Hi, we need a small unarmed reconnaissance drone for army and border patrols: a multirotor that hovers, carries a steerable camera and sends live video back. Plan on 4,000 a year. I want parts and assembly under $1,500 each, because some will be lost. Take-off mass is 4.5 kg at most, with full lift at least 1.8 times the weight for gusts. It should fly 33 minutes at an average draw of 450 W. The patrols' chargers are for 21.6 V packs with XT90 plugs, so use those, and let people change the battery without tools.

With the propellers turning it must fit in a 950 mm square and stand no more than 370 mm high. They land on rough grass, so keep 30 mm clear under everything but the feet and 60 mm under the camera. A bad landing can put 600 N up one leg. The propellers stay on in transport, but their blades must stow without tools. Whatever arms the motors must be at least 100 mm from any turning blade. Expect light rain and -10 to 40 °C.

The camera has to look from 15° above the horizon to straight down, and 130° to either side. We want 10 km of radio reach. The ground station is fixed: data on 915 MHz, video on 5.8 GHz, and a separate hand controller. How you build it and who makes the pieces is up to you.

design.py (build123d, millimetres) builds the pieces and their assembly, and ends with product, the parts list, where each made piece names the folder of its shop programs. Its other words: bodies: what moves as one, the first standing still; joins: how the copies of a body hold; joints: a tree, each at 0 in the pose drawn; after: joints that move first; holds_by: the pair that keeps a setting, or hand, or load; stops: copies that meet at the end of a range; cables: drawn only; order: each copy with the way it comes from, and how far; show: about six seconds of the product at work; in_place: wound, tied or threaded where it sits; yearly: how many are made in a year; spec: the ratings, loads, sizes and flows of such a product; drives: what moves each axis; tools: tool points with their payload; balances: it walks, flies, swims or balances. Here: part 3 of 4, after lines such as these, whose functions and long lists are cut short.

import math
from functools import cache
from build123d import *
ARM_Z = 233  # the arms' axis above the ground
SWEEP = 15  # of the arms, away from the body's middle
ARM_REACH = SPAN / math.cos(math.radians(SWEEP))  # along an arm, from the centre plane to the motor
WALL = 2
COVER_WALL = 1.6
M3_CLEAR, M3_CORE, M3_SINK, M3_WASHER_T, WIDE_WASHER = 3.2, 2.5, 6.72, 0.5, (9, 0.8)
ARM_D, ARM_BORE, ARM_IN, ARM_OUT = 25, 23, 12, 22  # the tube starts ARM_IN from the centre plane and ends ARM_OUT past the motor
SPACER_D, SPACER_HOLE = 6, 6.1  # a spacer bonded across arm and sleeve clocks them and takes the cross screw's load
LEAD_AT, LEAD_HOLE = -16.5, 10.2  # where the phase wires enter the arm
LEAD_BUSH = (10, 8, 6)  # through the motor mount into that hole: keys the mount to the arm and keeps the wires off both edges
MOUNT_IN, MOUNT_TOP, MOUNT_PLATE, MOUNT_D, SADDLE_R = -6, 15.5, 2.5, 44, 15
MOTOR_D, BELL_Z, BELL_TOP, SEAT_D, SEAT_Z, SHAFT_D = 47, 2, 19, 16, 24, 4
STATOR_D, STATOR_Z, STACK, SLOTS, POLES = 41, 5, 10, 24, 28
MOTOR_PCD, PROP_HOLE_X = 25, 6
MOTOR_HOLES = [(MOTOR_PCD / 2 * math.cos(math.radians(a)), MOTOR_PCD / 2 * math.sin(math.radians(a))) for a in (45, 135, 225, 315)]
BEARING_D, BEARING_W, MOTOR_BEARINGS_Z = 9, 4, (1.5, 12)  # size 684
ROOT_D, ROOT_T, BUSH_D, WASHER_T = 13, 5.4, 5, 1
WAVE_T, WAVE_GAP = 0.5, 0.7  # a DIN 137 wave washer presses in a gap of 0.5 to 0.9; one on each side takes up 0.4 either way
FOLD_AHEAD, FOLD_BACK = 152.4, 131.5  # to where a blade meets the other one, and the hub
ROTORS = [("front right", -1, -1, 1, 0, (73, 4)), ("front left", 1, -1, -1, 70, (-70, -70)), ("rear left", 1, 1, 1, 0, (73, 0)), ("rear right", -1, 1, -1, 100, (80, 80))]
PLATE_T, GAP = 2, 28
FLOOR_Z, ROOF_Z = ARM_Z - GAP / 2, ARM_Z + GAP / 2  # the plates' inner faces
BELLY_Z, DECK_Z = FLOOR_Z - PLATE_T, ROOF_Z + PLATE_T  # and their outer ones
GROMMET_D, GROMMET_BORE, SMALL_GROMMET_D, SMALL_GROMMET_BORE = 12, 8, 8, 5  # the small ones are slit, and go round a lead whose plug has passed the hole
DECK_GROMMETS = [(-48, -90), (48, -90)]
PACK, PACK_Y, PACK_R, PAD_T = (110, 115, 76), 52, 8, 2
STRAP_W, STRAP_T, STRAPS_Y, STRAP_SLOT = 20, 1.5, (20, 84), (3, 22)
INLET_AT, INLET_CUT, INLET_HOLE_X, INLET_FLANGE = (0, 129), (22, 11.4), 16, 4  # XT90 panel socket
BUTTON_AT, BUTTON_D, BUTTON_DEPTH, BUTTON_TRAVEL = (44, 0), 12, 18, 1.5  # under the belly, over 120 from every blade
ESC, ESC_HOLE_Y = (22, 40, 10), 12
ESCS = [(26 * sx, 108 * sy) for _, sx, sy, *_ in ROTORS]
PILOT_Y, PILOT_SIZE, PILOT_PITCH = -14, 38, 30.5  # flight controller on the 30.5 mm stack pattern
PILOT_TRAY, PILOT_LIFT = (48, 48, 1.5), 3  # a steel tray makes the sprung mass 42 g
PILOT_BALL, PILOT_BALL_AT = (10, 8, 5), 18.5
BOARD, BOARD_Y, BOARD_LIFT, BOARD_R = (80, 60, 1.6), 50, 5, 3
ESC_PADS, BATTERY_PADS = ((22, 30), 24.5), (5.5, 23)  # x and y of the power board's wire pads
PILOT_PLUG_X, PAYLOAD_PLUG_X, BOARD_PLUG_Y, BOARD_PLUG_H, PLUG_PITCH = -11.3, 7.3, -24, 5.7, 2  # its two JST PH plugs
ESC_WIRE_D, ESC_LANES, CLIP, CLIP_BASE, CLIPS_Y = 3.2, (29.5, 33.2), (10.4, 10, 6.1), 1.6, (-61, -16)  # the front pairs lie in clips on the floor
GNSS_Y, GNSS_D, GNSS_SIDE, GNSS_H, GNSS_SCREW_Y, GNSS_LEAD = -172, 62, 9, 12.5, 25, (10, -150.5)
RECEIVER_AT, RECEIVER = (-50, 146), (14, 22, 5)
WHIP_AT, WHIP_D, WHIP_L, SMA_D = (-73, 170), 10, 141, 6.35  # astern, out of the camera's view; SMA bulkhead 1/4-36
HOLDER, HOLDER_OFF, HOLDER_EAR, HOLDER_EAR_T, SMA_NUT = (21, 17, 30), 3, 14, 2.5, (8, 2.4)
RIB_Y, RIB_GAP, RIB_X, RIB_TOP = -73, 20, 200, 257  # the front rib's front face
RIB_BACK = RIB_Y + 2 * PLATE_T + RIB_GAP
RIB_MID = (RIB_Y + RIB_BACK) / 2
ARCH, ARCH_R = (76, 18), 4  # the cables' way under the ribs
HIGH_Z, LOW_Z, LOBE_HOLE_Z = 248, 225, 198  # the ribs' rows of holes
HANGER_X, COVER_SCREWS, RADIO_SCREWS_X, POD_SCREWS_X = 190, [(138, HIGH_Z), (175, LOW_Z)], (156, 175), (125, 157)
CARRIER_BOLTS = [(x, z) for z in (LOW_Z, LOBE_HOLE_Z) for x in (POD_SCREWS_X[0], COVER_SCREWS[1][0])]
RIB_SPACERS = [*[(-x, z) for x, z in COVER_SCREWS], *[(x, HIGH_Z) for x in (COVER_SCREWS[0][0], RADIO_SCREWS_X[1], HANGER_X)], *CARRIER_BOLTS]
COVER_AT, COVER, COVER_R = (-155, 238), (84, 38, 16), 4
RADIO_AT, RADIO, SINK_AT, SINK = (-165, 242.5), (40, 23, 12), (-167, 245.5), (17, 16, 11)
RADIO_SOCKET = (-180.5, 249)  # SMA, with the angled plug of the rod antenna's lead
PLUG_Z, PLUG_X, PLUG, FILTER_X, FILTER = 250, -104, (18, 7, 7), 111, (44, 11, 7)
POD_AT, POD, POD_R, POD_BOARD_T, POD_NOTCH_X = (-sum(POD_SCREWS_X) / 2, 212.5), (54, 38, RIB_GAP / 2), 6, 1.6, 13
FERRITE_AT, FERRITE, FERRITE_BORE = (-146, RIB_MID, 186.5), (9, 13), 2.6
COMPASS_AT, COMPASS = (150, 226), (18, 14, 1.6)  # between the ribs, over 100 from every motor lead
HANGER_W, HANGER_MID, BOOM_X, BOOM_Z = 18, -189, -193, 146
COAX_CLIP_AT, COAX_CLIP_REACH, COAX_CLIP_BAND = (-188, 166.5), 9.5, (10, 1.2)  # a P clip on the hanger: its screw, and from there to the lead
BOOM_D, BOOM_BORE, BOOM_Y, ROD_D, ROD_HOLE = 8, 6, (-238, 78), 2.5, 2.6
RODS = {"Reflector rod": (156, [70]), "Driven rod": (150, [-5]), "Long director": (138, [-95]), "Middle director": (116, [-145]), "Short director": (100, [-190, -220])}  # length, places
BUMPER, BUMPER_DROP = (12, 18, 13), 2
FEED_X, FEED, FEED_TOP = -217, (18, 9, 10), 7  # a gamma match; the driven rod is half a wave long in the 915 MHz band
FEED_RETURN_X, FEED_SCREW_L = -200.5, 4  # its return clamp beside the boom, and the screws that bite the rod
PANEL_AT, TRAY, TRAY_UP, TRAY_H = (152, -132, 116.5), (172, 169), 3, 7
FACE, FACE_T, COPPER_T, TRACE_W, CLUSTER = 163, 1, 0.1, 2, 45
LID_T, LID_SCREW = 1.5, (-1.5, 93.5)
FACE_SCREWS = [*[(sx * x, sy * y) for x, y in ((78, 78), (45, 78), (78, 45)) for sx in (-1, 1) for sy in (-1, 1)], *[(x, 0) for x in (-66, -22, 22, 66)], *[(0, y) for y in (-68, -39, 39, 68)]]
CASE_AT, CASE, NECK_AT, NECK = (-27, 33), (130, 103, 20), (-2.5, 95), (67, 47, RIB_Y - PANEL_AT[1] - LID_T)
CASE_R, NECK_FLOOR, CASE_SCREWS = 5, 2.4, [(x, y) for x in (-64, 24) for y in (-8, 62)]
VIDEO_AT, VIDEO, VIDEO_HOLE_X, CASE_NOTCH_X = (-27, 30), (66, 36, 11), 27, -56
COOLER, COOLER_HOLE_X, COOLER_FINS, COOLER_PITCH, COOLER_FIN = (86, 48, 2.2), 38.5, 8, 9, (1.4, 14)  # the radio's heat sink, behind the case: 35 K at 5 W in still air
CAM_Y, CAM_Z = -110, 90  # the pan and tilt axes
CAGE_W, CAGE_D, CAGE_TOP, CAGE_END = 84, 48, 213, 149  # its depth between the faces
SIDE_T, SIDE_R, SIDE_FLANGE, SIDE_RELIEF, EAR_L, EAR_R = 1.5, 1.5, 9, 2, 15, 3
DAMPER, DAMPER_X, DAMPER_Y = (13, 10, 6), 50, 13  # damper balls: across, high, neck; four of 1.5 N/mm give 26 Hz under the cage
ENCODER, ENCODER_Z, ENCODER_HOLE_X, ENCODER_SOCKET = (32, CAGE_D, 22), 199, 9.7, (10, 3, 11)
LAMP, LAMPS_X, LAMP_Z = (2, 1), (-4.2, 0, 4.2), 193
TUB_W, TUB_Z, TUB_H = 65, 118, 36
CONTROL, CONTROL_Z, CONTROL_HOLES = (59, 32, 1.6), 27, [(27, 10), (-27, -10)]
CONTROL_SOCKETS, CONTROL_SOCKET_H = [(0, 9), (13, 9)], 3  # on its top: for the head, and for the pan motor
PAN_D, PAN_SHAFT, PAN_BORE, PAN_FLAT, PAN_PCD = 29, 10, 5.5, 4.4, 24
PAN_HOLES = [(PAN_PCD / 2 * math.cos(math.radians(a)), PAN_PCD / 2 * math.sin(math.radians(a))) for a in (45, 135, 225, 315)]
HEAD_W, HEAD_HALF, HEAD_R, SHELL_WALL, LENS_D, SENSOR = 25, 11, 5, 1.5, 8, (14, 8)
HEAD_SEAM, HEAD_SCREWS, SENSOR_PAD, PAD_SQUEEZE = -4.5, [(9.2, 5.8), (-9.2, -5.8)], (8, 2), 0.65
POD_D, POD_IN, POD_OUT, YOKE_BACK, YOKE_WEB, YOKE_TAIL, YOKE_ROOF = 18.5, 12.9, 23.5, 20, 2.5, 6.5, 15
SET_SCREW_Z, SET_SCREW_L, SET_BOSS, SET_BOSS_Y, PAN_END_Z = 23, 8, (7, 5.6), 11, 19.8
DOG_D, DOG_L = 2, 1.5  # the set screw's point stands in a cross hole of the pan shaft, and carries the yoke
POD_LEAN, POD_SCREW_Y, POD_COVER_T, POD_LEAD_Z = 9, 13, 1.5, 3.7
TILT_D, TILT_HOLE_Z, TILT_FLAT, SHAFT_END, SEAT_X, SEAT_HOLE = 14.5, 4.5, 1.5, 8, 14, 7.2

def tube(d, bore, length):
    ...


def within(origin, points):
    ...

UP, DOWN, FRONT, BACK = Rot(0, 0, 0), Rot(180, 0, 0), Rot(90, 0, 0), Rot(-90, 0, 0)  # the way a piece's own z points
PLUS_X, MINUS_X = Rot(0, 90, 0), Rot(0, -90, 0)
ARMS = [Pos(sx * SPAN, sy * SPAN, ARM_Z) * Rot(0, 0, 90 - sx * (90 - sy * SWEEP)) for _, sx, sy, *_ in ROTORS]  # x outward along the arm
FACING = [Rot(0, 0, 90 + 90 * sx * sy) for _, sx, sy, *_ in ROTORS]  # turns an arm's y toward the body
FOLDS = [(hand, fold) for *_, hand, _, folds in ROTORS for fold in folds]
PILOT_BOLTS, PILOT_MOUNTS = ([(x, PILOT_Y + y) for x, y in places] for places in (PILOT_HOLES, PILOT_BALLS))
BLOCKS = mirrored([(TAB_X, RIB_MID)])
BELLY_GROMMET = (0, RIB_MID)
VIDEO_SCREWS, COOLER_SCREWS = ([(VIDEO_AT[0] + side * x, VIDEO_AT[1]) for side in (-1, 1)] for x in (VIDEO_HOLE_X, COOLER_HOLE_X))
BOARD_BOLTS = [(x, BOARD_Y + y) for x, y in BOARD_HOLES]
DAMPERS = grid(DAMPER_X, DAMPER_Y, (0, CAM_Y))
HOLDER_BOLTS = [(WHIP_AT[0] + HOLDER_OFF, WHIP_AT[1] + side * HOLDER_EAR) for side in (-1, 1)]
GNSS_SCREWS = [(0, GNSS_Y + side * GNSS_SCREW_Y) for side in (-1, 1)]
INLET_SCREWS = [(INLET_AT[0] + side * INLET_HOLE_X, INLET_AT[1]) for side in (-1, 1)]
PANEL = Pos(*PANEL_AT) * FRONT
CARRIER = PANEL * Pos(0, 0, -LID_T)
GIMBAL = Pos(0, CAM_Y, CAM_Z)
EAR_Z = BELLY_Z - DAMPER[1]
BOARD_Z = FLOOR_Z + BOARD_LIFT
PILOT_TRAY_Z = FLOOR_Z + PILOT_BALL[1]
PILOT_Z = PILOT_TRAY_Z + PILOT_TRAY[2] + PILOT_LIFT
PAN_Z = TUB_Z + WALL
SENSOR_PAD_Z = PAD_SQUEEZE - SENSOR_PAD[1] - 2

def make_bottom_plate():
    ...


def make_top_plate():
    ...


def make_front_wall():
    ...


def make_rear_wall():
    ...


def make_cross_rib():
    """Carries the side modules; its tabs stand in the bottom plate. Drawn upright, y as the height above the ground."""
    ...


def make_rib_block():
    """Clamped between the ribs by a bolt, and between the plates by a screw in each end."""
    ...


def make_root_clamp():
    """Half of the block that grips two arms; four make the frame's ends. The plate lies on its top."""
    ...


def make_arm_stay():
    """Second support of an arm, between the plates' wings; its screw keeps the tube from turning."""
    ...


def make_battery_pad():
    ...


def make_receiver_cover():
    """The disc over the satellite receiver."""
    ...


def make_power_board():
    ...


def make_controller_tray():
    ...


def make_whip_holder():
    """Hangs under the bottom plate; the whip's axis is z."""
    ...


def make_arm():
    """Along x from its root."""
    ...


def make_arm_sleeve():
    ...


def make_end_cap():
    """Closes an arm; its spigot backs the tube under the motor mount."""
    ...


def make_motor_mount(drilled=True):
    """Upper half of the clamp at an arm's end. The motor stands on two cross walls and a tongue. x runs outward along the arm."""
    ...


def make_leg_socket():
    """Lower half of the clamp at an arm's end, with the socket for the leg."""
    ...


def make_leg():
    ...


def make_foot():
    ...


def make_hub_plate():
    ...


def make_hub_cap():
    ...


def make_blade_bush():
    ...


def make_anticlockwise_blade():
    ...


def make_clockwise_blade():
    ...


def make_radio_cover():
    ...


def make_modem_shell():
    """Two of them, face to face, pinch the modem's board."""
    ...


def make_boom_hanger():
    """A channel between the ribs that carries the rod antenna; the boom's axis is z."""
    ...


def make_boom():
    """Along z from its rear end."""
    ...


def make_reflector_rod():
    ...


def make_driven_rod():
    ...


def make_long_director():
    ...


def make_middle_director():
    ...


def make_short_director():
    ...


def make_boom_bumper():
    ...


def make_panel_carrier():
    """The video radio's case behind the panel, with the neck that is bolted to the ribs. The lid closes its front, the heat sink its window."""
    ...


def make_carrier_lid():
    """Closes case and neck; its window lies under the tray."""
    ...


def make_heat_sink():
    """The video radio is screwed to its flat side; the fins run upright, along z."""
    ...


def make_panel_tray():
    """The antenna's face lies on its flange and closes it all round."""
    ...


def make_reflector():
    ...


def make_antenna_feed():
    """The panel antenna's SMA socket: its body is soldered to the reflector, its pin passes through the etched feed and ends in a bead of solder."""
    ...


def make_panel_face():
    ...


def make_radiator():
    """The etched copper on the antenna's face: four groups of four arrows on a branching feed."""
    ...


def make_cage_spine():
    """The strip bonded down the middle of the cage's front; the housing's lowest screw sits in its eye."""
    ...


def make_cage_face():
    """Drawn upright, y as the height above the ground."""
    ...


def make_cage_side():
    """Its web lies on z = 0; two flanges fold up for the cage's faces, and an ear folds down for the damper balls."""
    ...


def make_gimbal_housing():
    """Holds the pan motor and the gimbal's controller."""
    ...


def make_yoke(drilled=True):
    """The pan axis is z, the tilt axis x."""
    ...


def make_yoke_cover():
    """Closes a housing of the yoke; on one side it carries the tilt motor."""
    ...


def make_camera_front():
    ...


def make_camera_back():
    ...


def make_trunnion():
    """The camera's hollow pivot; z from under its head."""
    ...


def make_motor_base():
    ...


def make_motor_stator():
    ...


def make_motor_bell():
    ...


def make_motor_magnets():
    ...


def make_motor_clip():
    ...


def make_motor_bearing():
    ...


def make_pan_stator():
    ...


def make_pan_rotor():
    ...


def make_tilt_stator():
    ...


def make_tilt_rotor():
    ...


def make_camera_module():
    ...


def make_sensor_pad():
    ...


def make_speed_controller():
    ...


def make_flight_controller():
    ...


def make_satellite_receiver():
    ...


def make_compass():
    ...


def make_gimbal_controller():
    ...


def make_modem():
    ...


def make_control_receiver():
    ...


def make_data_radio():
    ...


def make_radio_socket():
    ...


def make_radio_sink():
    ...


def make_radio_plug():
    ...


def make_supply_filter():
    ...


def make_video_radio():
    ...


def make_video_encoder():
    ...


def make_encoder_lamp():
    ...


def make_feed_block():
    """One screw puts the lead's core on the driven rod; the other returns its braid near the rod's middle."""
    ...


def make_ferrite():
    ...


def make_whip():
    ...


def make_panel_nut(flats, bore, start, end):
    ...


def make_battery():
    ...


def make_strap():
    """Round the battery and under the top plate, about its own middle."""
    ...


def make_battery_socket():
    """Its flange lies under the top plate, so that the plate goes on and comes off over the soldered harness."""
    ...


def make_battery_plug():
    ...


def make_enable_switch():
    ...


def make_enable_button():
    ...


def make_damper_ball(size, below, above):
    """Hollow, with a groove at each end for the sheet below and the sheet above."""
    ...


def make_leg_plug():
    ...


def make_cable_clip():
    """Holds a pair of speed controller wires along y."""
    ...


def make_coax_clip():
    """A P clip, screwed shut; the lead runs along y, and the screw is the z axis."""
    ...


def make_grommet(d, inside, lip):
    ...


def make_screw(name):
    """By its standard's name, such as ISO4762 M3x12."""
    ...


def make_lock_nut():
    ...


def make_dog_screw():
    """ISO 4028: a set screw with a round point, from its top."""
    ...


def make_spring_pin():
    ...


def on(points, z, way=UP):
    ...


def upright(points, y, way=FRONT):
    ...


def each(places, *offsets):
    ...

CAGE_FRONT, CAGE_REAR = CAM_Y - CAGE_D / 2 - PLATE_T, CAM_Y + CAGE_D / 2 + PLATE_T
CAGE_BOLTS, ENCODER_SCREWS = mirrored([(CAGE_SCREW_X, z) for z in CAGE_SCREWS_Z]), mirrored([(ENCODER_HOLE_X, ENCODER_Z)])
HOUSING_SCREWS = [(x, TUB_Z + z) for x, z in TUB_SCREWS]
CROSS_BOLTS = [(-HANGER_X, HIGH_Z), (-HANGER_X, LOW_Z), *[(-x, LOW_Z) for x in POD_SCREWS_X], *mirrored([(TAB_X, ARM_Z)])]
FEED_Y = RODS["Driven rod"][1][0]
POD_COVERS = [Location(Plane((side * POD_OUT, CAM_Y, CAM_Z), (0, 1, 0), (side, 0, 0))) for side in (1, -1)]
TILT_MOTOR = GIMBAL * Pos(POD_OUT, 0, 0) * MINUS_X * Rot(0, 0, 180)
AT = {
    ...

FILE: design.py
    "Board spacer": on(BOARD_BOLTS, FLOOR_Z),
    "Board bolt": on(BOARD_BOLTS, BOARD_Z + BOARD[2]),
    "Board nut": on(BOARD_BOLTS, BELLY_Z, DOWN),
    "Flight controller": [Pos(0, PILOT_Y, PILOT_Z)],
    "Controller mount": on(PILOT_MOUNTS, FLOOR_Z),
    "Controller tray": [Pos(0, PILOT_Y, PILOT_TRAY_Z)],
    "Stack spacer": on(PILOT_BOLTS, PILOT_Z - PILOT_LIFT),
    "Stack screw": on(PILOT_BOLTS, PILOT_Z + 1.6),
    "Stack nut": on(PILOT_BOLTS, PILOT_TRAY_Z, DOWN),
    "Control receiver": on([RECEIVER_AT], FLOOR_Z),
    "Grommet": on([BELLY_GROMMET], FLOOR_Z) + on(DECK_GROMMETS, DECK_Z),
    "Small grommet": on([WHIP_AT], FLOOR_Z) + on([GNSS_LEAD], DECK_Z),
    "Whip holder": on([WHIP_AT], BELLY_Z),
    "Whip": on([WHIP_AT], BELLY_Z - HOLDER[2]),
    "Whip nut": on([WHIP_AT], BELLY_Z - HOLDER[2] + WALL),
    "Holder bolt": on(HOLDER_BOLTS, FLOOR_Z),
    "Holder nut": on(HOLDER_BOLTS, BELLY_Z - HOLDER_EAR_T, DOWN),
    "Satellite receiver": [Pos(0, GNSS_Y, DECK_Z)],
    "Receiver cover": [Pos(0, GNSS_Y, DECK_Z)],
    "Receiver screw": on(GNSS_SCREWS, ROOF_Z, DOWN),
    "Battery socket": on([INLET_AT], ROOF_Z),
    "Socket bolt": on(INLET_SCREWS, DECK_Z),
    "Battery plug": on([INLET_AT], ROOF_Z),
    "Enable switch": on([BUTTON_AT], BELLY_Z, DOWN),
    "Enable button": on([BUTTON_AT], BELLY_Z, DOWN),
    "Switch nut": on([BUTTON_AT], BELLY_Z, DOWN),
    "Battery pad": [Pos(0, PACK_Y, DECK_Z)],
    "Battery": [Pos(0, PACK_Y, DECK_Z + PAD_T + PACK[2] / 2)],
    "Strap": [Pos(0, y, (ROOF_Z + DECK_Z + PAD_T + PACK[2]) / 2) for y in STRAPS_Y],
    "Cross rib": [Pos(0, y, 0) * FRONT for y in (RIB_Y + PLATE_T, RIB_BACK)],
    "Rib block": on(BLOCKS, FLOOR_Z),
    "Rib spacer": upright(RIB_SPACERS, RIB_BACK - PLATE_T),
    "Rib screw": upright(RIB_SPACERS[2:5], RIB_Y) + upright(RIB_SPACERS, RIB_BACK, BACK),
    "Cross bolt": upright(CROSS_BOLTS, RIB_Y),
    "Cross nut": upright(CROSS_BOLTS, RIB_BACK, BACK),
    "Compass": upright([COMPASS_AT], RIB_BACK - PLATE_T),
    "Data radio": upright([RADIO_AT], RIB_Y),
    "Radio sink": upright([SINK_AT], RIB_Y - RADIO[2]),
    "Radio socket": upright([RADIO_SOCKET], RIB_Y - RADIO[2]),
    "Radio screw": upright([(-x, HIGH_Z) for x in RADIO_SCREWS_X], RIB_Y + PLATE_T, BACK),
    "Radio cover": upright([COVER_AT], RIB_Y),
    "Cover screw": upright(RIB_SPACERS[:2], RIB_Y - COVER[2]),
    "Radio plug": upright([(PLUG_X, PLUG_Z)], RIB_Y),
    "Supply filter": upright([(FILTER_X, PLUG_Z)], RIB_Y),
    "Modem shell": each(upright([POD_AT], RIB_MID), UP, Rot(0, 180, 0)),
    "Modem": upright([POD_AT], RIB_MID + POD_BOARD_T / 2),
    "Ferrite": [Pos(*FERRITE_AT) * PLUS_X * Pos(0, 0, -FERRITE[1] / 2)],
    "Boom hanger": upright([(BOOM_X, BOOM_Z)], RIB_BACK - PLATE_T),
    "Coax clip": upright([COAX_CLIP_AT], RIB_Y + PLATE_T),
    "Clip screw": upright([COAX_CLIP_AT], RIB_Y + PLATE_T - 2 * COAX_CLIP_BAND[1]),
    "Boom": upright([(BOOM_X, BOOM_Z)], BOOM_Y[1]),
    "Boom bumper": upright([(BOOM_X, BOOM_Z)], BOOM_Y[0] + BUMPER[2] - 3),
    **{name: [Pos(BOOM_X, y, BOOM_Z) * PLUS_X for y in places] for name, (_, places) in RODS.items()},
    "Feed block": [Pos(FEED_X, FEED_Y, BOOM_Z)],
    "Feed screw": on([(FEED_X, FEED_Y), (FEED_RETURN_X, FEED_Y)], BOOM_Z + ROD_D / 2 + FEED_SCREW_L),
    "Panel carrier": [CARRIER],
    "Carrier washer": upright(CARRIER_BOLTS, RIB_Y - NECK_FLOOR),
    "Carrier bolt": upright(CARRIER_BOLTS, RIB_Y - NECK_FLOOR - WIDE_WASHER[1]),
    "Heat sink": [CARRIER * Pos(*VIDEO_AT, -CASE[2]) * BACK],
    "Sink screw": each([CARRIER], *on(COOLER_SCREWS, -CASE[2] - COOLER[2], DOWN)),
    "Video radio": [CARRIER * Pos(*VIDEO_AT, -CASE[2])],
    "Video screw": each([CARRIER], *on(VIDEO_SCREWS, -CASE[2] - COOLER[2], DOWN)),
    "Carrier lid": [CARRIER],
    "Lid screw": [PANEL * Pos(*LID_SCREW, 0)],
    "Panel tray": [PANEL],
    "Tray screw": each([PANEL], *on(CASE_SCREWS, COVER_WALL)),
    "Reflector": [PANEL * Pos(0, 0, COVER_WALL)],
    "Antenna feed": [PANEL],
    "Panel face": [PANEL * Pos(0, 0, TRAY_H)],
    "Radiator": [PANEL * Pos(0, 0, TRAY_H + FACE_T)],
    "Face screw": each([PANEL], *on(FACE_SCREWS, TRAY_H + FACE_T)),
    "Camera damper": on(DAMPERS, EAR_Z),
    "Cage side": [Location(Plane((side * CAGE_W / 2, CAM_Y, CAGE_END), (0, -side, 0), (-side, 0, 0))) for side in (-1, 1)],
    "Cage face": [Pos(0, y, 0) * FRONT for y in (CAGE_FRONT + PLATE_T, CAGE_REAR)],
    "Cage spine": [Pos(0, CAGE_FRONT, 0) * FRONT],
    "Cage screw": upright(CAGE_BOLTS, CAGE_FRONT) + upright(CAGE_BOLTS, CAGE_REAR, BACK),
    "Cage spacer": upright(CAGE_BOLTS, CAGE_REAR - PLATE_T - SIDE_T),
    "Spine screw": upright(ENCODER_SCREWS, CAGE_FRONT - PLATE_T),
    "Encoder screw": upright(ENCODER_SCREWS, CAGE_REAR, BACK),
    "Video encoder": [Pos(0, CAM_Y, ENCODER_Z)],
    "Encoder lamp": upright([(x, LAMP_Z) for x in LAMPS_X], CAGE_FRONT + PLATE_T),
    "Gimbal housing": [Pos(0, CAM_Y, TUB_Z)],
    "Housing screw": upright(HOUSING_SCREWS, CAGE_FRONT) + upright(HOUSING_SCREWS, CAGE_REAR, BACK),
    "Gimbal controller": [Pos(0, CAM_Y, TUB_Z + CONTROL_Z)],
    "Gimbal board screw": each([Pos(0, CAM_Y, 0)], *on(CONTROL_HOLES, TUB_Z + CONTROL_Z + CONTROL[2])),
    "Pan stator": [Pos(0, CAM_Y, PAN_Z)],
    "Pan rotor": [Pos(0, CAM_Y, PAN_Z)],
    "Pan screw": each([Pos(0, CAM_Y, 0)], *on(PAN_HOLES, TUB_Z, DOWN)),
    "Yoke": [GIMBAL],
    "Set screw": [GIMBAL * Pos(0, PAN_FLAT - DOG_L + SET_SCREW_L, SET_SCREW_Z) * BACK],
    "Yoke cover": POD_COVERS,
    "Yoke screw": each(POD_COVERS, Pos(POD_SCREW_Y, 0, POD_COVER_T)),
    "Tilt stator": [TILT_MOTOR],
    "Tilt rotor": [TILT_MOTOR],
    "Tilt screw": each(POD_COVERS[:1], *on([(0, -TILT_HOLE_Z), (0, TILT_HOLE_Z)], POD_COVER_T)),
    "Tilt bearing outer": [GIMBAL * MINUS_X * Pos(0, 0, SEAT_X)],
    "Tilt bearing inner": [GIMBAL * MINUS_X * Pos(0, 0, SEAT_X)],
    "Trunnion": [GIMBAL * MINUS_X * Pos(0, 0, SEAT_X + BEARING_W)],
    "Camera front": [GIMBAL * FRONT],
    "Camera back": [GIMBAL * FRONT],
    "Camera module": [GIMBAL * FRONT],
    "Sensor pad": [GIMBAL * FRONT * Pos(0, 0, SENSOR_PAD_Z)],
    "Camera screw": each([GIMBAL * FRONT], *on(HEAD_SCREWS, -HEAD_HALF, DOWN)),
}
# Machine screws that have no lock nut go in with removable threadlocker
# The carrier bolts and the cover screws pass through ASA: they are bought with a dry nylon patch (DIN 267-28) and take no liquid
SCREWS = {
    "Root bolt": "ISO4762 M3x40", "Post screw": "ISO7380 M3x8", "Stay screw": "ISO7380 M3x8", "Cross screw": "ISO7380 M3x30", "Mount screw": "ISO7380 M3x12", "Motor screw": "ISO7380 M3x6",
    "Hub screw": "ISO10642 M3x8", "Blade screw": "ISO7380 M3x18", "Controller screw": "ISO7380 M3x6", "Board bolt": "ISO7380 M3x14", "Stack screw": "ISO7380 M3x12", "Holder bolt": "ISO7380 M3x10",
    "Receiver screw": "TAPPING 2.9x9.5", "Socket bolt": "ISO7380 M3x6", "Rib screw": "ISO7380 M3x8", "Cross bolt": "ISO7380 M3x30", "Radio screw": "ISO7380 M3x6", "Cover screw": "ISO7380 M3x25",
    "Carrier bolt": "ISO7380 M3x12", "Video screw": "ISO7380 M3x6", "Tray screw": "TAPPING 2.9x9.5", "Face screw": "TAPPING 2.2x6.5", "Cage screw": "ISO7380 M3x8",
    "Housing screw": "TAPPING 2.9x9.5", "Gimbal board screw": "TAPPING 2.2x6.5", "Pan screw": "ISO7045 M2x5", "Yoke screw": "TAPPING 1.6x6.5", "Tilt screw": "ISO7045 M1.6x4",
    "Camera screw": "TAPPING 1.6x13", "Encoder screw": "ISO7380 M3x6", "Spine screw": "ISO7380 M3x8", "Feed screw": f"ISO4026 M3x{FEED_SCREW_L}",
    "Clip screw": "TAPPING 2.9x9.5", "Sink screw": "TAPPING 2.9x9.5", "Lid screw": "TAPPING 2.9x9.5",
}
NUTS = ["Root nut", "Board nut", "Stack nut", "Holder nut", "Cross nut", "Blade nut"]


def copies(name, part=None):
    part = part or make_screw(SCREWS[name])
    return [place * part for place in AT[name]]


if __name__ == "__main__":
    assembly = Compound(children=[
        *copies("Bottom plate", make_bottom_plate()),  # Bottom plate
        *copies("Top plate", make_top_plate()),  # Top plate
        *copies("Root clamp", make_root_clamp()),  # Root clamp
        *copies("Root washer", tube(7, M3_CLEAR, M3_WASHER_T)),  # Root washer
        *copies("Root bolt"),  # Root bolt
        *copies("Root nut", make_lock_nut()),  # Root nut
        *copies("Front wall", make_front_wall()),  # Front wall
        *copies("Rear wall", make_rear_wall()),  # Rear wall
        *copies("Frame post", tube(6, 3, GAP)),  # Frame post
        *copies("Post screw"),  # Post screw

        *copies("Arm stay", make_arm_stay()),  # Arm stay
        *copies("Stay screw"),  # Stay screw
        *copies("Cross screw"),  # Cross screw
        *copies("Arm", make_arm()),  # Arm
        *copies("Arm sleeve", make_arm_sleeve()),  # Arm sleeve
        *copies("Arm spacer", tube(SPACER_D, M3_CLEAR, ARM_D)),  # Arm spacer
        *copies("End cap", make_end_cap()),  # End cap
        *copies("Motor mount", make_motor_mount()),  # Motor mount
        *copies("Lead bush", tube(*LEAD_BUSH)),  # Lead bush
        *copies("Mount screw"),  # Mount screw
        *copies("Leg socket", make_leg_socket()),  # Leg socket
        *copies("Leg", make_leg()),  # Leg
        *copies("Leg pin", make_spring_pin()),  # Leg pin
        *copies("Leg plug", make_leg_plug()),  # Leg plug
        *copies("Foot", make_foot()),  # Foot
        *copies("Motor base", make_motor_base()),  # Motor base
        *copies("Motor stator", make_motor_stator()),  # Motor stator
        *copies("Motor bearing", make_motor_bearing()),  # Motor bearing
        *copies("Motor bell", make_motor_bell()),  # Motor bell
        *copies("Motor magnets", make_motor_magnets()),  # Motor magnets
        *copies("Motor clip", make_motor_clip()),  # Motor clip
        *copies("Motor screw"),  # Motor screw
        *copies("Hub plate", make_hub_plate()),  # Hub plate
        *copies("Hub screw"),  # Hub screw
        *copies("Blade bush", make_blade_bush()),  # Blade bush
        *copies("Wave washer", tube(10, 5.3, WAVE_T)),  # Wave washer
        *copies("Blade washer", tube(10, 5.3, WASHER_T)),  # Blade washer
        *copies("Anticlockwise blade", make_anticlockwise_blade()),  # Anticlockwise blade
        *copies("Clockwise blade", make_clockwise_blade()),  # Clockwise blade
        *copies("Hub cap", make_hub_cap()),  # Hub cap
        *copies("Blade screw"),  # Blade screw
        *copies("Blade nut", make_lock_nut()),  # Blade nut
        *copies("Speed controller", make_speed_controller()),  # Speed controller
        *copies("Controller screw"),  # Controller screw
        *copies("Cable clip", make_cable_clip()),  # Cable clip
        *copies("Power board", make_power_board()),  # Power board
        *copies("Board spacer", tube(6, M3_CLEAR, BOARD_LIFT)),  # Board spacer
        *copies("Board bolt"),  # Board bolt
        *copies("Board nut", make_lock_nut()),  # Board nut
        *copies("Flight controller", make_flight_controller()),  # Flight controller
        *copies("Controller mount", make_damper_ball(PILOT_BALL, PLATE_T, PILOT_TRAY[2])),  # Controller mount
        *copies("Controller tray", make_controller_tray()),  # Controller tray
        *copies("Stack spacer", tube(6, M3_CLEAR, PILOT_LIFT)),  # Stack spacer
        *copies("Stack screw"),  # Stack screw
        *copies("Stack nut", make_lock_nut()),  # Stack nut
        *copies("Control receiver", make_control_receiver()),  # Control receiver
        *copies("Grommet", make_grommet(GROMMET_D, GROMMET_BORE, 2)),  # Grommet
        *copies("Small grommet", make_grommet(SMALL_GROMMET_D, SMALL_GROMMET_BORE, 1.2)),  # Small grommet
        *copies("Whip holder", make_whip_holder()),  # Whip holder
        *copies("Whip", make_whip()),  # Whip
        *copies("Whip nut", make_panel_nut(SMA_NUT[0], SMA_D, 0, SMA_NUT[1])),  # Whip nut
        *copies("Holder bolt"),  # Holder bolt
        *copies("Holder nut", make_lock_nut()),  # Holder nut
        *copies("Satellite receiver", make_satellite_receiver()),  # Satellite receiver
        *copies("Receiver cover", make_receiver_cover()),  # Receiver cover
        *copies("Receiver screw"),  # Receiver screw
        *copies("Battery socket", make_battery_socket()),  # Battery socket
        *copies("Socket bolt"),  # Socket bolt
        *copies("Battery plug", make_battery_plug()),  # Battery plug
        *copies("Enable switch", make_enable_switch()),  # Enable switch
        *copies("Enable button", make_enable_button()),  # Enable button
        *copies("Switch nut", make_panel_nut(14, BUTTON_D + 0.08, -PLATE_T, -PLATE_T - 3)),  # Switch nut
        *copies("Battery pad", make_battery_pad()),  # Battery pad
        *copies("Battery", make_battery()),  # Battery
        *copies("Strap", make_strap()),  # Strap
        *copies("Cross rib", make_cross_rib()),  # Cross rib
        *copies("Rib block", make_rib_block()),  # Rib block
        *copies("Rib spacer", tube(6, 3, RIB_GAP)),  # Rib spacer
        *copies("Rib screw"),  # Rib screw
        *copies("Cross bolt"),  # Cross bolt
        *copies("Cross nut", make_lock_nut()),  # Cross nut
        *copies("Compass", make_compass()),  # Compass
        *copies("Data radio", make_data_radio()),  # Data radio
        *copies("Radio sink", make_radio_sink()),  # Radio sink
        *copies("Radio socket", make_radio_socket()),  # Radio socket
        *copies("Radio screw"),  # Radio screw
        *copies("Radio cover", make_radio_cover()),  # Radio cover
        *copies("Cover screw"),  # Cover screw
        *copies("Radio plug", make_radio_plug()),  # Radio plug
        *copies("Supply filter", make_supply_filter()),  # Supply filter
        *copies("Modem shell", make_modem_shell()),  # Modem shell
        *copies("Modem", make_modem()),  # Modem
        *copies("Ferrite", make_ferrite()),  # Ferrite
        *copies("Boom hanger", make_boom_hanger()),  # Boom hanger
        *copies("Coax clip", make_coax_clip()),  # Coax clip
        *copies("Clip screw"),  # Clip screw
        *copies("Boom", make_boom()),  # Boom
        *copies("Boom bumper", make_boom_bumper()),  # Boom bumper
        *copies("Reflector rod", make_reflector_rod()),  # Reflector rod
        *copies("Driven rod", make_driven_rod()),  # Driven rod
        *copies("Long director", make_long_director()),  # Long director
        *copies("Middle director", make_middle_director()),  # Middle director
        *copies("Short director", make_short_director()),  # Short director
        *copies("Feed block", make_feed_block()),  # Feed block
        *copies("Feed screw"),  # Feed screw
        *copies("Panel carrier", make_panel_carrier()),  # Panel carrier
        *copies("Carrier washer", tube(WIDE_WASHER[0], M3_CLEAR, WIDE_WASHER[1])),  # Carrier washer
        *copies("Carrier bolt"),  # Carrier bolt
        *copies("Heat sink", make_heat_sink()),  # Heat sink
        *copies("Sink screw"),  # Sink screw
        *copies("Video radio", make_video_radio()),  # Video radio
        *copies("Video screw"),  # Video screw
        *copies("Carrier lid", make_carrier_lid()),  # Carrier lid
        *copies("Lid screw"),  # Lid screw
        *copies("Panel tray", make_panel_tray()),  # Panel tray
        *copies("Tray screw"),  # Tray screw
        *copies("Reflector", make_reflector()),  # Reflector
        *copies("Antenna feed", make_antenna_feed()),  # Antenna feed
        *copies("Panel face", make_panel_face()),  # Panel face
        *copies("Radiator", make_radiator()),  # Radiator
        *copies("Face screw"),  # Face screw
        *copies("Camera damper", make_damper_ball(DAMPER, SIDE_T, PLATE_T)),  # Camera damper
        *copies("Cage side", make_cage_side()),  # Cage side
        *copies("Cage face", make_cage_face()),  # Cage face
        *copies("Cage spine", make_cage_spine()),  # Cage spine
        *copies("Spine screw"),  # Spine screw
        *copies("Cage screw"),  # Cage screw
        *copies("Cage spacer", tube(6, 3, CAGE_D - 2 * SIDE_T)),  # Cage spacer
        *copies("Encoder screw"),  # Encoder screw
        *copies("Video encoder", make_video_encoder()),  # Video encoder
        *copies("Encoder lamp", make_encoder_lamp()),  # Encoder lamp
        *copies("Gimbal housing", make_gimbal_housing()),  # Gimbal housing
        *copies("Housing screw"),  # Housing screw
        *copies("Gimbal controller", make_gimbal_controller()),  # Gimbal controller
        *copies("Gimbal board screw"),  # Gimbal board screw
        *copies("Pan stator", make_pan_stator()),  # Pan stator
        *copies("Pan rotor", make_pan_rotor()),  # Pan rotor
        *copies("Pan screw"),  # Pan screw
        *copies("Yoke", make_yoke()),  # Yoke
        *copies("Set screw", make_dog_screw()),  # Set screw
        *copies("Yoke cover", make_yoke_cover()),  # Yoke cover
        *copies("Yoke screw"),  # Yoke screw
        *copies("Tilt stator", make_tilt_stator()),  # Tilt stator
        *copies("Tilt rotor", make_tilt_rotor()),  # Tilt rotor
        *copies("Tilt screw"),  # Tilt screw
        *copies("Tilt bearing outer", tube(BEARING_D, 5.7, BEARING_W)),  # Tilt bearing outer
        *copies("Tilt bearing inner", tube(5.6, SHAFT_D, BEARING_W)),  # Tilt bearing inner
        *copies("Trunnion", make_trunnion()),  # Trunnion
        *copies("Camera front", make_camera_front()),  # Camera front
        *copies("Camera back", make_camera_back()),  # Camera back
        *copies("Camera module", make_camera_module()),  # Camera module
        *copies("Sensor pad", make_sensor_pad()),  # Sensor pad
        *copies("Camera screw"),  # Camera screw
    ])


# ---------------------------------------------------------------- the product
def named(name, *numbers):
    return [f"{name}-{n}" for n in numbers or range(1, len(AT[name]) + 1)]


def share(name, k, parts=4):
    """The numbers of the copies that belong to the k-th arm, rotor or blade."""
    many = len(AT[name]) // parts
    return range(k * many + 1, (k + 1) * many + 1)


def blade(k):
    return f"{'Anticlockwise' if FOLDS[k][0] > 0 else 'Clockwise'} blade-{sum(hand == FOLDS[k][0] for hand, _ in FOLDS[:k + 1])}"


def spot(place, *point):
    return [round(v, 3) for v in (place * Pos(*point or (0, 0, 0))).position]


def way(place, axis):
    return [round(b - a, 3) for a, b in zip(spot(place), spot(place, *axis))]


def put(name, numbers=(), axis=(0, 0, 1), travel=60):
    """Steps that bring copies in along an axis of their own; those that come the same way share a step."""
    steps = {}
    for n in numbers or range(1, len(AT[name]) + 1):
        steps.setdefault(tuple(way(AT[name][n - 1], axis)), []).append(f"{name}-{n}")
    return [{"put": names, "from": list(source), "travel": travel} for source, names in steps.items()]


def bring(names, source, travel=80):
    return [{"put": names, "from": list(source), "travel": travel}]


def group(name, *steps):
    return [{"group": name, "steps": [step for some in steps for step in some]}]


def made(name, material, finish, **more):
    return {name: {"folder": name.lower().replace(" ", "_"), "material": material, "finish": finish, **more}}


def bought(name, kind, material, finish, grams, **more):
    return {name: {"bought": kind, "material": material, "finish": finish, "grams": grams, **more}}


def tapped(*threads, d=3, pitch=0.5):
    return {"threads": [{"male": False, "d": d, "pitch": pitch, "from": list(a), "to": list(b)} for a, b in threads]}


def tapped_at(places, start, end, **size):
    return tapped(*[((x, y, start), (x, y, end)) for x, y in places], **size)


def lead(d, finish, *corners):
    """A cable through these corners, each bent at three diameters. A fourth value names the body that carries the corner."""
    points, bodies = [Vector(c[:3]) for c in corners], [c[3] if len(c) > 3 else "frame" for c in corners]
    runs = [(b - a).normalized() for a, b in zip(points, points[1:])]
    through = [(bodies[0], points[0], runs[0])]
    for body, point, before, after in zip(bodies[1:], points[1:], runs, runs[1:]):
        back = 3.1 * d * math.tan(math.radians(before.get_angle(after)) / 2)
        through += [(body, point - before * back, before), (body, point + after * back, after)] if back > 0.05 else [(body, point, after)]
    through.append((bodies[-1], points[-1], runs[-1]))
    return {"d": d, "finish": finish, "through": [[body, [round(v, 2) for v in point], [round(v, 3) for v in run]] for body, point, run in through]}


def cores(d, finishes, apart, *corners):
    """Wires side by side along one way, each that far from the last."""
    return [lead(d, finish, *[(*(Vector(c[:3]) + Vector(apart) * (k - (len(finishes) - 1) / 2)), *c[3:]) for c in corners]) for k, finish in enumerate(finishes)]


def phase_wire(k, lane):
    """From the windings, through the arm and the root clamp, to the speed controller."""
    (_, sx, sy, *_), arm, off = ROTORS[k], ARMS[k] * FACING[k], 2.5 * lane
    out, x = -sx * sy, 5.6 + off
    turn = ARM_REACH - (x - off * math.sin(math.radians(SWEEP))) / math.cos(math.radians(SWEEP))
    end = (ESCS[k][0] + sx * 2.4 * off, ESCS[k][1] + sy * ESC[1] / 2, FLOOR_Z + 5)
    return lead(2.3, "black rubber", spot(arm, out * LEAD_AT, off, MOUNT_TOP + STATOR_Z - 0.9), spot(arm, out * LEAD_AT, off, 5), spot(arm, -out * turn, off, 5),
                (sx * x, sy * 153, ARM_Z + 5), (end[0], end[1] + sy * 7, end[2]), end)


def over_the_edge(socket):
    """Round the rear edge of the gimbal's controller, and in a loop down into a socket on its top."""
    (x, y), edge, top = socket, CONTROL[1] / 2 + 2.6, TUB_Z + CONTROL_Z + CONTROL[2] + CONTROL_SOCKET_H
    return [(x, CAM_Y + edge, TUB_Z + CONTROL_Z - 6), (x, CAM_Y + edge, top + 9), (x, CAM_Y + y, top + 9), (x, CAM_Y + y, top)]


def gimbal_leads(side, finishes):
    """From the camera or the tilt motor, round the yoke and up the pan shaft."""
    back, x, (socket_x, socket_y) = YOKE_BACK + 4.5, side * 0.9, CONTROL_SOCKETS[0]
    start = [(-SENSOR[0] / 2 + 0.1, 0, 0, "camera"), (-22.4, 0, 0, "yoke"), (-22.4, 9, POD_LEAD_Z, "yoke")] if side < 0 else [(22.4, 6, 2.5, "yoke"), (22.4, 9, POD_LEAD_Z, "yoke")]
    rest = [(side * 22.4, back, POD_LEAD_Z, "yoke"), (x, back, POD_LEAD_Z, "yoke"), (x, back, YOKE_ROOF + 1.6, "yoke"), (x, 0, YOKE_ROOF + 1.6, "yoke"), (x, 0, TUB_Z + CONTROL_Z - 6 - CAM_Z, "frame")]
    return cores(0.5, finishes, (0.37, 0.37, 0.37), *[(x, CAM_Y + y, CAM_Z + z, body) for x, y, z, body in start + rest], *over_the_edge((socket_x + 2 * x, socket_y)))


def controller_wire(k, pole):
    """From the power board to a speed controller; the front ones run along the floor, through clips and under the ribs."""
    (_, sx, sy, *_), pad, lane = ROTORS[k], ESC_PADS[0][pole], ESC_LANES[pole]
    start, end, low = (sx * pad, BOARD_Y + sy * ESC_PADS[1], WIRE_Z + ESC_WIRE_D / 2), ESCS[k][1] - sy * ESC[1] / 2, FLOOR_Z + CLIP_BASE + ESC_WIRE_D / 2
    rest = [(start[0], end, start[2])] if sy > 0 else [(sx * (pad + lane) / 2, 17, start[2]), (sx * lane, 3, low), (sx * lane, end, low)]
    return lead(ESC_WIRE_D, PAIR[pole], start, *rest)


def from_stack(x):
    """Out of the flight controller's front socket, and down under the rear rib."""
    return [(x, STACK_FRONT, STACK_Z), (x, STACK_FRONT - 6, STACK_Z), (x, RIB_BACK + 3, SIGNAL_Z)]


def payload_pair(n, finishes, apart, *corners):
    """From the n-th pair of poles of the 12 V plug, over the flight controller and under the rear rib, and on through these corners."""
    wires = []
    for k, finish in enumerate(finishes):
        x = PAYLOAD_PLUG_X + PLUG_PITCH * (2 * n + k - 3.5)
        start = [(x, PLUG_MOUTH_Y, z) for z in (WIRE_Z + BOARD_PLUG_H, OVER_Z)] + [(x, STACK_FRONT - 3, OVER_Z), (x, RIB_BACK + 3, SUPPLY_Z)]
        wires.append(lead(1.2, finish, *start, *[tuple(Vector(corner) + Vector(apart) * (k - 0.5)) for corner in corners]))
    return wires


def through_deck(side, x, y, below, above):
    """From under the front rib up through a deck grommet, that far off its middle."""
    at, z = DECK_GROMMETS[side > 0], SUPPLY_Z - below
    return [(side * 26 + x, RIB_Y - 6 + y, z), (at[0] + x, at[1] + y, z), (at[0] + x, at[1] + y, DECK_Z + above)]


def through_belly(x, y, z, end):
    """From that height down through the belly's grommet, that far off its middle, and in a slack bend to the encoder's socket."""
    return [(x, RIB_MID + y, z), (x, RIB_MID + y, ENCODER_Z + end - 6), (x, CAGE_REAR + 8, ENCODER_Z + end), (x, CAM_Y + CAGE_D / 2 + ENCODER_SOCKET[1], ENCODER_Z + end)]


def into_case(x):
    """From the front rib through the notch of the video radio's case, that far off its middle."""
    x, y, top = PANEL_AT[0] + CASE_NOTCH_X + x, PANEL_AT[1] + LID_T, PANEL_AT[2] + VIDEO_AT[1] + VIDEO[1] / 2
    return [(x, RIB_Y - 3.5, 232), (x, y + 2, 214), (x, y + 2, top + 24), (x + 5, y + 13, top + 11), (x + 5, y + 13, top)]


def arm_steps(k):
    n, mine = [k + 1], lambda name: share(name, k)
    motor = [f"{name}-{i}" for name in MOTOR_PARTS for i in mine(name)]
    return (group(f"motor {k + 1}", put("Motor mount", n), put("Lead bush", n), bring(motor, (0, 0, 1)), put("Motor screw", mine("Motor screw")))
            + group(f"leg {k + 1}", put("Leg socket", n), put("Leg", n, (0, 0, -1)), put("Leg pin", n), put("Leg plug", n, (0, 0, -1)), put("Foot", n, (0, 0, -1)))
            + group(f"arm {k + 1}", put("Arm", n), put("Arm sleeve", n, (-1, 0, 0), 110), put("Arm spacer", n), put("End cap", n), bring([f"@motor {k + 1}"], (0, 0, 1)), bring([f"@leg {k + 1}"], (0, 0, -1)),
                    put("Mount screw", mine("Mount screw")), put("Arm stay", n, (0, 1, 0)), put("Cross screw", n)))


def propeller_steps(k):
    """Built aside from two blades paired by moment, and balanced on a mandrel. The two hub screws are captive, and are driven into the motor through the cap's slot."""
    n, pair, washers = [k + 1], share("Blade screw", k), list(share("Blade washer", k))
    return (group(f"propeller {k + 1}", put("Hub plate", n), put("Hub screw", pair), put("Blade screw", pair), put("Blade bush", pair), put("Wave washer", washers[::2]), put("Blade washer", washers[::2]),
                  bring([blade(2 * k), blade(2 * k + 1)], (0, 0, 1)), put("Blade washer", washers[1::2]), put("Wave washer", washers[1::2]), put("Hub cap", n), put("Blade nut", pair))
            + bring([f"@propeller {k + 1}"], (0, 0, 1)))


LAMINATE, CARBON = "phenolic laminate", "carbon fibre"
NYLON, ALUMINIUM, BLACK, CARBON_BLACK, ANODISED = "PA6-GF30", "aluminium 6061-T6", "#1b1b1c plastic", "#232325 plastic", "black anodised"
MOTOR = "brushless outrunner motor 4110, 370 KV, 25.2 V 22 A, shaft 4"
MOTOR_PARTS = ["Motor base", "Motor stator", "Motor bearing", "Motor bell", "Motor magnets", "Motor clip"]
PAN_MOTOR = "brushless gimbal motor 2206, hollow shaft with flat and cross hole, 12 V 0.8 A, 0.05 N m, with bearings and 12-bit magnetic encoder"
TILT_MOTOR_KIND = "brushless gimbal motor 1004, 12 V 0.4 A, 0.01 N m, with bearings and 12-bit magnetic encoder"
PAIR, PHASES, SIGNAL = ("red rubber", "black rubber"), ("black rubber",) * 3, "white plastic"
COAX = "#c9a58c plastic"
SWITCH = "panel push button 12 mm, momentary, flush, 2 A"
DATA_RADIO = "data radio module 915 MHz, 12 V 3 W, with heat sink, SMA socket and a 5 V outlet for its modem"
VIDEO_ENCODER = "video encoder 12 V 3 W in an aluminium case"
PANEL_ANTENNA = "etched panel antenna 5.8 GHz, 163 x 163, matched, with reflector and SMA socket"
SMA, BARREL = {"d": SMA_D, "pitch": 0.706}, {"d": BUTTON_D, "pitch": 0.75}
FOLD_ENDS = [sorted((hand * FOLD_AHEAD - fold, -hand * FOLD_BACK - fold)) for hand, fold in FOLDS]
WIRE_Z, STACK_Z = BOARD_Z + BOARD[2], PILOT_Z + 4
PLUG_MOUTH_Y = BOARD_Y + BOARD_PLUG_Y + 1.4
OVER_Z, SUPPLY_Z, SIGNAL_Z = STACK_Z + 5.5, FLOOR_Z + ARCH[1] - 3.5, FLOOR_Z + ARCH[1] - 7  # the leads' levels over the flight controller and under the ribs
STACK_FRONT, STACK_REAR = PILOT_Y - PILOT_SIZE / 2, PILOT_Y + PILOT_SIZE / 2

product = {
    "name": "Reconnaissance quadcopter",
    "yearly": 4000,
    "pieces": {
        **made("Bottom plate", LAMINATE, CARBON_BLACK), **made("Top plate", LAMINATE, CARBON_BLACK), **made("Cross rib", LAMINATE, CARBON_BLACK), **made("Cage face", LAMINATE, CARBON_BLACK),
        **made("Front wall", LAMINATE, CARBON_BLACK), **made("Rear wall", LAMINATE, CARBON_BLACK), **made("Cage spine", LAMINATE, CARBON_BLACK), **made("Carrier lid", LAMINATE, CARBON_BLACK),
        **made("Arm", CARBON, "#2e2c29 plastic"), **made("Arm sleeve", LAMINATE, CARBON_BLACK), **made("Leg", CARBON, "#2e2c29 plastic"), **made("Boom", LAMINATE, "#8d8878 plastic"),
        **made("Root clamp", NYLON, BLACK), **made("End cap", NYLON, BLACK), **made("Motor mount", "aluminium A380", "#1b1b1c paint"), **made("Leg socket", NYLON, BLACK),
        **made("Anticlockwise blade", NYLON, BLACK), **made("Clockwise blade", NYLON, BLACK),
        **made("Whip holder", NYLON, BLACK), **made("Boom hanger", NYLON, BLACK), **made("Gimbal housing", NYLON, BLACK), **made("Yoke", NYLON, BLACK, **tapped(((0, SET_BOSS_Y, SET_SCREW_Z), (0, PAN_FLAT, SET_SCREW_Z)))),
        **made("Yoke cover", NYLON, BLACK), **made("Camera front", NYLON, BLACK), **made("Camera back", NYLON, BLACK),
        **made("Receiver cover", "ASA", "#2a2a28 plastic"), **made("Radio cover", "ASA", BLACK), **made("Modem shell", "ASA", BLACK), **made("Panel carrier", "ASA", BLACK), **made("Panel tray", "ASA", "#17742c plastic"),
        **made("Foot", "rubber EPDM", "black rubber"), **made("Boom bumper", "rubber EPDM", "black rubber"), **made("Battery pad", "rubber EPDM", "black rubber"),
        **made("Arm stay", "aluminium 6063-T6", ANODISED), **made("Hub plate", ALUMINIUM, ANODISED), **made("Hub cap", ALUMINIUM, ANODISED), **made("Cage side", "aluminium 5052-H32", ANODISED),
        **made("Blade bush", "brass C360", "brass"), **made("Trunnion", "stainless steel 303", "stainless steel"),
        **{name: entry for rod in RODS for name, entry in made(rod, ALUMINIUM, "aluminium").items()},
        **made("Rib block", "aluminium 6063-T6", ANODISED), **made("Heat sink", "aluminium 6063-T6", ANODISED), **made("Controller tray", "stainless steel 304", "stainless steel"),
        **made("Power board", "FR4", "green plastic"),
        **bought("Motor base", MOTOR, "aluminium 7075", ANODISED, 14, **tapped_at(MOTOR_HOLES, 0, 4)), **bought("Motor stator", MOTOR, "copper on silicon steel", "copper", 76),
        **bought("Motor bell", MOTOR, "aluminium and steel", "#2b2926 paint", 33, **tapped_at([(-PROP_HOLE_X, 0), (PROP_HOLE_X, 0)], SEAT_Z, SEAT_Z - 6)),
        **bought("Motor magnets", MOTOR, "neodymium", "nickel", 13), **bought("Motor bearing", MOTOR, "bearing steel", "steel", 1), **bought("Motor clip", MOTOR, "spring steel", "blackened steel", 0.1),
        **bought("Pan stator", PAN_MOTOR, "aluminium and copper", ANODISED, 16, **tapped_at(PAN_HOLES, 0, 3.8, d=2, pitch=0.4)), **bought("Pan rotor", PAN_MOTOR, "aluminium and steel", ANODISED, 12),
        **bought("Tilt stator", TILT_MOTOR_KIND, "aluminium and copper", ANODISED, 3, **tapped_at([(-TILT_HOLE_Z, 0), (TILT_HOLE_Z, 0)], 0, 3, d=1.6, pitch=0.35)), **bought("Tilt rotor", TILT_MOTOR_KIND, "steel", "steel", 3.5),
        "Tilt bearing outer": {"bought": "BEARING 684"}, "Tilt bearing inner": {"bought": "BEARING 684"},
        **bought("Camera module", "camera module 14 x 14 with sealed M8 lens and inertial sensor, 5 V 1 W", "glass and plastic", "#30343c plastic", 4),
        **bought("Sensor pad", "self-adhesive foam pad 8 x 2", "foam", "black rubber", 0.02),
        **bought("Encoder lamp", VIDEO_ENCODER, "PC", "white plastic", 0.01),
        **bought("Video encoder", VIDEO_ENCODER, "aluminium", ANODISED, 38,
                 **tapped(*[((x, side * CAGE_D / 2, 0), (x, side * (CAGE_D / 2 - 5.5), 0)) for x in (-ENCODER_HOLE_X, ENCODER_HOLE_X) for side in (-1, 1)])),
        **bought("Gimbal controller", "two-axis brushless gimbal controller board 12 V 1.5 A, with a 5 V outlet for the camera", "FR4", "green plastic", 9),
        **bought("Speed controller", "brushless speed controller 40 A, 25.2 V, in a finned case", "aluminium", ANODISED, 22, **tapped_at([(0, -ESC_HOLE_Y), (0, ESC_HOLE_Y)], 0, 5.5)),
        **bought("Flight controller", "flight controller board 30.5 x 30.5, 5 V 2 W, with gyroscopes, accelerometers, barometer and a separate output stage", "FR4", "#1d4f8f plastic", 10),
        **bought("Satellite receiver", "satellite receiver module with patch antenna, 5 V 0.3 W", "ceramic and FR4", "#b9a98c plastic", 16),
        **bought("Compass", "three-axis compass module 5 V 0.02 W", "FR4", BLACK, 1.2),
        **bought("Control receiver", "radio control receiver 5 V 0.5 W", "FR4", BLACK, 3),
        **bought("Data radio", DATA_RADIO, "aluminium", "aluminium", 18, **tapped_at(within(RADIO_AT, [(-x, HIGH_Z) for x in RADIO_SCREWS_X]), 0, 5.5)),
        **bought("Radio sink", DATA_RADIO, "aluminium", "#c0182a paint", 7), **bought("Radio socket", DATA_RADIO, "brass", "nickel", 2),
        **bought("Modem", "baseband modem board for the data radio, 5 V 1 W", "FR4", "green plastic", 10),
        **bought("Video radio", "video radio module 5.8 GHz, 12 V 6 W, cooled through its base", "aluminium", ANODISED, 42, **tapped_at([(-VIDEO_HOLE_X, 0), (VIDEO_HOLE_X, 0)], 0, 5.5)),
        **bought("Radio plug", "keyed in-line plug and socket, 6 poles, 3 A", "PA66", "white plastic", 1.2), **bought("Supply filter", "in-line supply filter 12 V 2 A with keyed plugs", "FR4", "white plastic", 6),
        **bought("Feed block", "gamma match for a 2.5 mm rod, 915 MHz, with trimmer and SMA socket", "brass and plastic", BLACK, 6, **tapped_at([(0, 0), (FEED_RETURN_X - FEED_X, 0)], FEED_TOP, ROD_D / 2)),
        **bought("Ferrite", "clip-on ferrite 9 x 13 for a 2.5 mm lead", "ferrite", BLACK, 3),
        **bought("Panel face", PANEL_ANTENNA, "FR4", "#a68a66 plastic", 49), **bought("Radiator", PANEL_ANTENNA, "copper", "brass", 2),
        **bought("Reflector", PANEL_ANTENNA, "copper-clad FR4", "copper", 23), **bought("Antenna feed", PANEL_ANTENNA, "brass", "brass", 2.5),
        **bought("Whip", "whip antenna 10 x 141 with SMA bulkhead and pigtail", "plastic and brass", BLACK, 18, threads=[{"male": True, **SMA, "from": [0, 0, 0], "to": [0, 0, 9]}]),
        **bought("Whip nut", "SMA nut 1/4-36", "brass", "brass", 0.5, **tapped_at([(0, 0)], 0, SMA_NUT[1], **SMA)),
        **bought("Battery", "lithium-ion battery pack 6S3P, 21.6 V 13.5 Ah, with protection board and thermistor", "cells in shrink wrap", "#111113 plastic", 1350),
        **bought("Battery plug", "XT90 battery plug, keyed, anti-spark, 90 A", "PA66 and brass", "#d9a716 plastic", 8),
        **bought("Battery socket", "XT90 panel socket, keyed, 90 A, with two M3 inserts", "PA66 and brass", "#d9a716 plastic", 10, **tapped_at(within(INLET_AT, INLET_SCREWS), 0, -INLET_FLANGE)),
        **bought("Strap", "hook-and-loop battery strap 20 x 450", "fabric", "black fabric", 9, flexible=True),
        **bought("Enable switch", SWITCH, "stainless steel 304", "stainless steel", 5, threads=[{"male": True, **BARREL, "from": [0, 0, 0], "to": [0, 0, -12]}]),
        **bought("Enable button", SWITCH, "stainless steel 304", "stainless steel", 0.8), **bought("Switch nut", SWITCH, "nickel brass", "nickel", 1.1, **tapped_at([(0, 0)], -PLATE_T, -PLATE_T - 3, **BARREL)),
        **bought("Controller mount", "hollow silicone damper ball 10 x 8, 5 mm necks, 0.4 N/mm", "silicone", "black rubber", 0.4, flexible=True),
        **bought("Camera damper", "hollow silicone damper ball 13 x 10, 6 mm necks, 1.5 N/mm", "silicone", "black rubber", 0.7, flexible=True),
        **bought("Cable clip", "self-adhesive nylon clip for two 3.2 mm wires", "PA66", BLACK, 0.4), **bought("Coax clip", "nylon P clip for a 2.5 mm lead", "PA66", BLACK, 0.5),
        **bought("Leg plug", "round tube plug for 12 x 1 tube", "HDPE", BLACK, 0.5), **bought("Lead bush", "nylon insulating bush 10 x 8 x 6", "PA66", BLACK, 0.2),
        **bought("Set screw", "set screw with dog point ISO 4028 M3 x 8", "steel", "blackened steel", 0.3, threads=[{"male": True, "d": 3, "pitch": 0.5, "from": [0, 0, 0], "to": [0, 0, DOG_L - SET_SCREW_L]}]),
        **bought("Grommet", "rubber grommet for a 12 mm hole, 12 x 8, 2 mm panel", "rubber", "black rubber", 0.95, flexible=True),
        **bought("Small grommet", "rubber grommet for an 8 mm hole, 8 x 5, 2 mm panel", "rubber", "black rubber", 0.3, flexible=True),
        **bought("Frame post", "aluminium round spacer M3 x 28, threaded, outside 6", "aluminium", ANODISED, 1.7, **tapped_at([(0, 0)], 0, GAP)),
        **bought("Rib spacer", "aluminium round spacer M3 x 20, threaded, outside 6", "aluminium", ANODISED, 1.21, **tapped_at([(0, 0)], 0, RIB_GAP)),
        **bought("Cage spacer", "aluminium round spacer M3 x 45, threaded, outside 6", "aluminium", ANODISED, 2.7, **tapped_at([(0, 0)], 0, CAGE_D - 2 * SIDE_T)),
        **bought("Stack spacer", "aluminium round spacer M3 x 3, plain, outside 6", "aluminium", "plain aluminium", 0.16),
        **bought("Arm spacer", "aluminium round spacer M3 x 25, plain, outside 6", "aluminium", ANODISED, 1.36),
        **bought("Board spacer", "aluminium round spacer M3 x 5, plain, outside 6", "aluminium", "plain aluminium", 0.27),
        **bought("Blade washer", "ptfe washer M5, 5.3 x 10 x 1", "ptfe", "white plastic", 0.12),
        **bought("Leg pin", "slotted spring pin ISO 8752 2.5 x 16, heavy duty, 4.38 kN", "spring steel", "stainless steel", 0.37, flexible=True),
        **bought("Carrier washer", "large or penny washer ISO7093 M3, 9 x 0.8, zinc steel", "mild steel", "zinc steel", 0.35),
        "Wave washer": {"bought": "DIN137 M5"}, "Root washer": {"bought": "ISO7089 M3", "finish": "blackened steel"},
        **{name: {"bought": kind, "finish": "stainless steel" if name in ("Blade screw", "Cross screw", "Root bolt", "Rib screw", "Cover screw", "Stay screw") else "blackened steel"} for name, kind in SCREWS.items()},
        **{name: {"bought": "ISO10511 M3", "finish": "stainless steel" if name == "Blade nut" else "blackened steel"} for name in NUTS},
    },
    "bodies": {
        "frame": ["Bottom plate-1"],
        **{f"{rotor[0]} hub": [f"{name}-{n}" for name in ("Motor bell", "Motor magnets", "Motor clip", "Hub plate", "Hub screw", "Blade bush", "Wave washer", "Blade washer", "Hub cap", "Blade screw", "Blade nut") for n in share(name, k)] for k, rotor in enumerate(ROTORS)},
        **{f"blade {k + 1}": [blade(k)] for k in range(8)},
        "button": ["Enable button-1"],
        "yoke": [copy for name in ("Yoke", "Pan rotor", "Set screw", "Yoke cover", "Yoke screw", "Tilt stator", "Tilt screw", "Tilt bearing outer") for copy in named(name)],
        "camera": [copy for name in ("Camera front", "Camera back", "Camera module", "Sensor pad", "Camera screw", "Tilt rotor", "Trunnion", "Tilt bearing inner") for copy in named(name)],
    },

    "joins": [
        *[[f"{a}-{n}", f"{b}-{n}", how] for n in range(1, 5) for a, b, how in [("Arm sleeve", "Arm", "glue"), ("Arm spacer", "Arm", "glue"), ("End cap", "Arm", "glue"), ("Lead bush", "Motor mount", "glue"), ("Motor mount", "Arm", "clamp"), ("Leg socket", "Arm", "clamp"),
                                                                             ("Leg", "Leg socket", "glue"), ("Leg pin", "Leg socket", "press"), ("Leg pin", "Leg", "press"), ("Leg plug", "Leg", "press"), ("Foot", "Leg", "press")]],
        *[[f"Root clamp-{(sy > 0) + 1 + half}", f"Arm-{k + 1}", "clamp"] for k, (_, _, sy, *_) in enumerate(ROTORS) for half in (0, 2)],
        *[[ball, sheet, "snap"] for ball in named("Controller mount") for sheet in ("Bottom plate-1", "Controller tray-1")],
        *[[ball, sheet, "snap"] for ball, (x, _) in zip(named("Camera damper"), DAMPERS) for sheet in ("Bottom plate-1", f"Cage side-{1 + (x > 0)}")],
        ["Cage spine-1", "Cage face-1", "glue"],
        ["Radiator-1", "Panel face-1", "glue"], ["Antenna feed-1", "Radiator-1", "solder"], ["Antenna feed-1", "Reflector-1", "solder"],  # as the antenna is sold: the copper is its board's cladding
        *[[wall, "Bottom plate-1", "glue"] for wall in named("Front wall") + named("Rear wall")],  # the top plate is only screwed down on them, and lifts off for service
        ["Grommet-1", "Bottom plate-1", "snap"], ["Grommet-2", "Top plate-1", "snap"], ["Grommet-3", "Top plate-1", "snap"],
        ["Small grommet-1", "Bottom plate-1", "snap"], ["Small grommet-2", "Top plate-1", "snap"],
        # Double-sided tape
        ["Control receiver-1", "Bottom plate-1", "glue"], ["Satellite receiver-1", "Top plate-1", "glue"], ["Battery pad-1", "Top plate-1", "glue"], ["Radio plug-1", "Cross rib-1", "glue"],
        ["Supply filter-1", "Cross rib-1", "glue"], ["Compass-1", "Cross rib-2", "glue"], ["Reflector-1", "Panel tray-1", "glue"], ["Sensor pad-1", "Camera back-1", "glue"], *[[clip, "Bottom plate-1", "glue"] for clip in named("Cable clip")],
        ["Battery plug-1", "Battery socket-1", "press"],  # held by its sprung contacts, and pulled by hand
        *[[strap, "Battery-1", "tie"] for strap in named("Strap")],  # drawn tight and closed by hook and loop
        ["Boom-1", "Boom hanger-1", "glue"], ["Boom bumper-1", "Boom-1", "press"], *[[rod, "Boom-1", "glue"] for name in RODS for rod in named(name)],
        # Removable retaining compound, cured with the tilt motor in place, so that the trunnion sets in line with it
        ["Tilt bearing outer-1", "Yoke-1", "glue"], ["Trunnion-1", "Tilt bearing inner-1", "glue"], ["Trunnion-1", "Camera front-1", "glue"], ["Tilt rotor-1", "Camera front-1", "glue"],
    ],
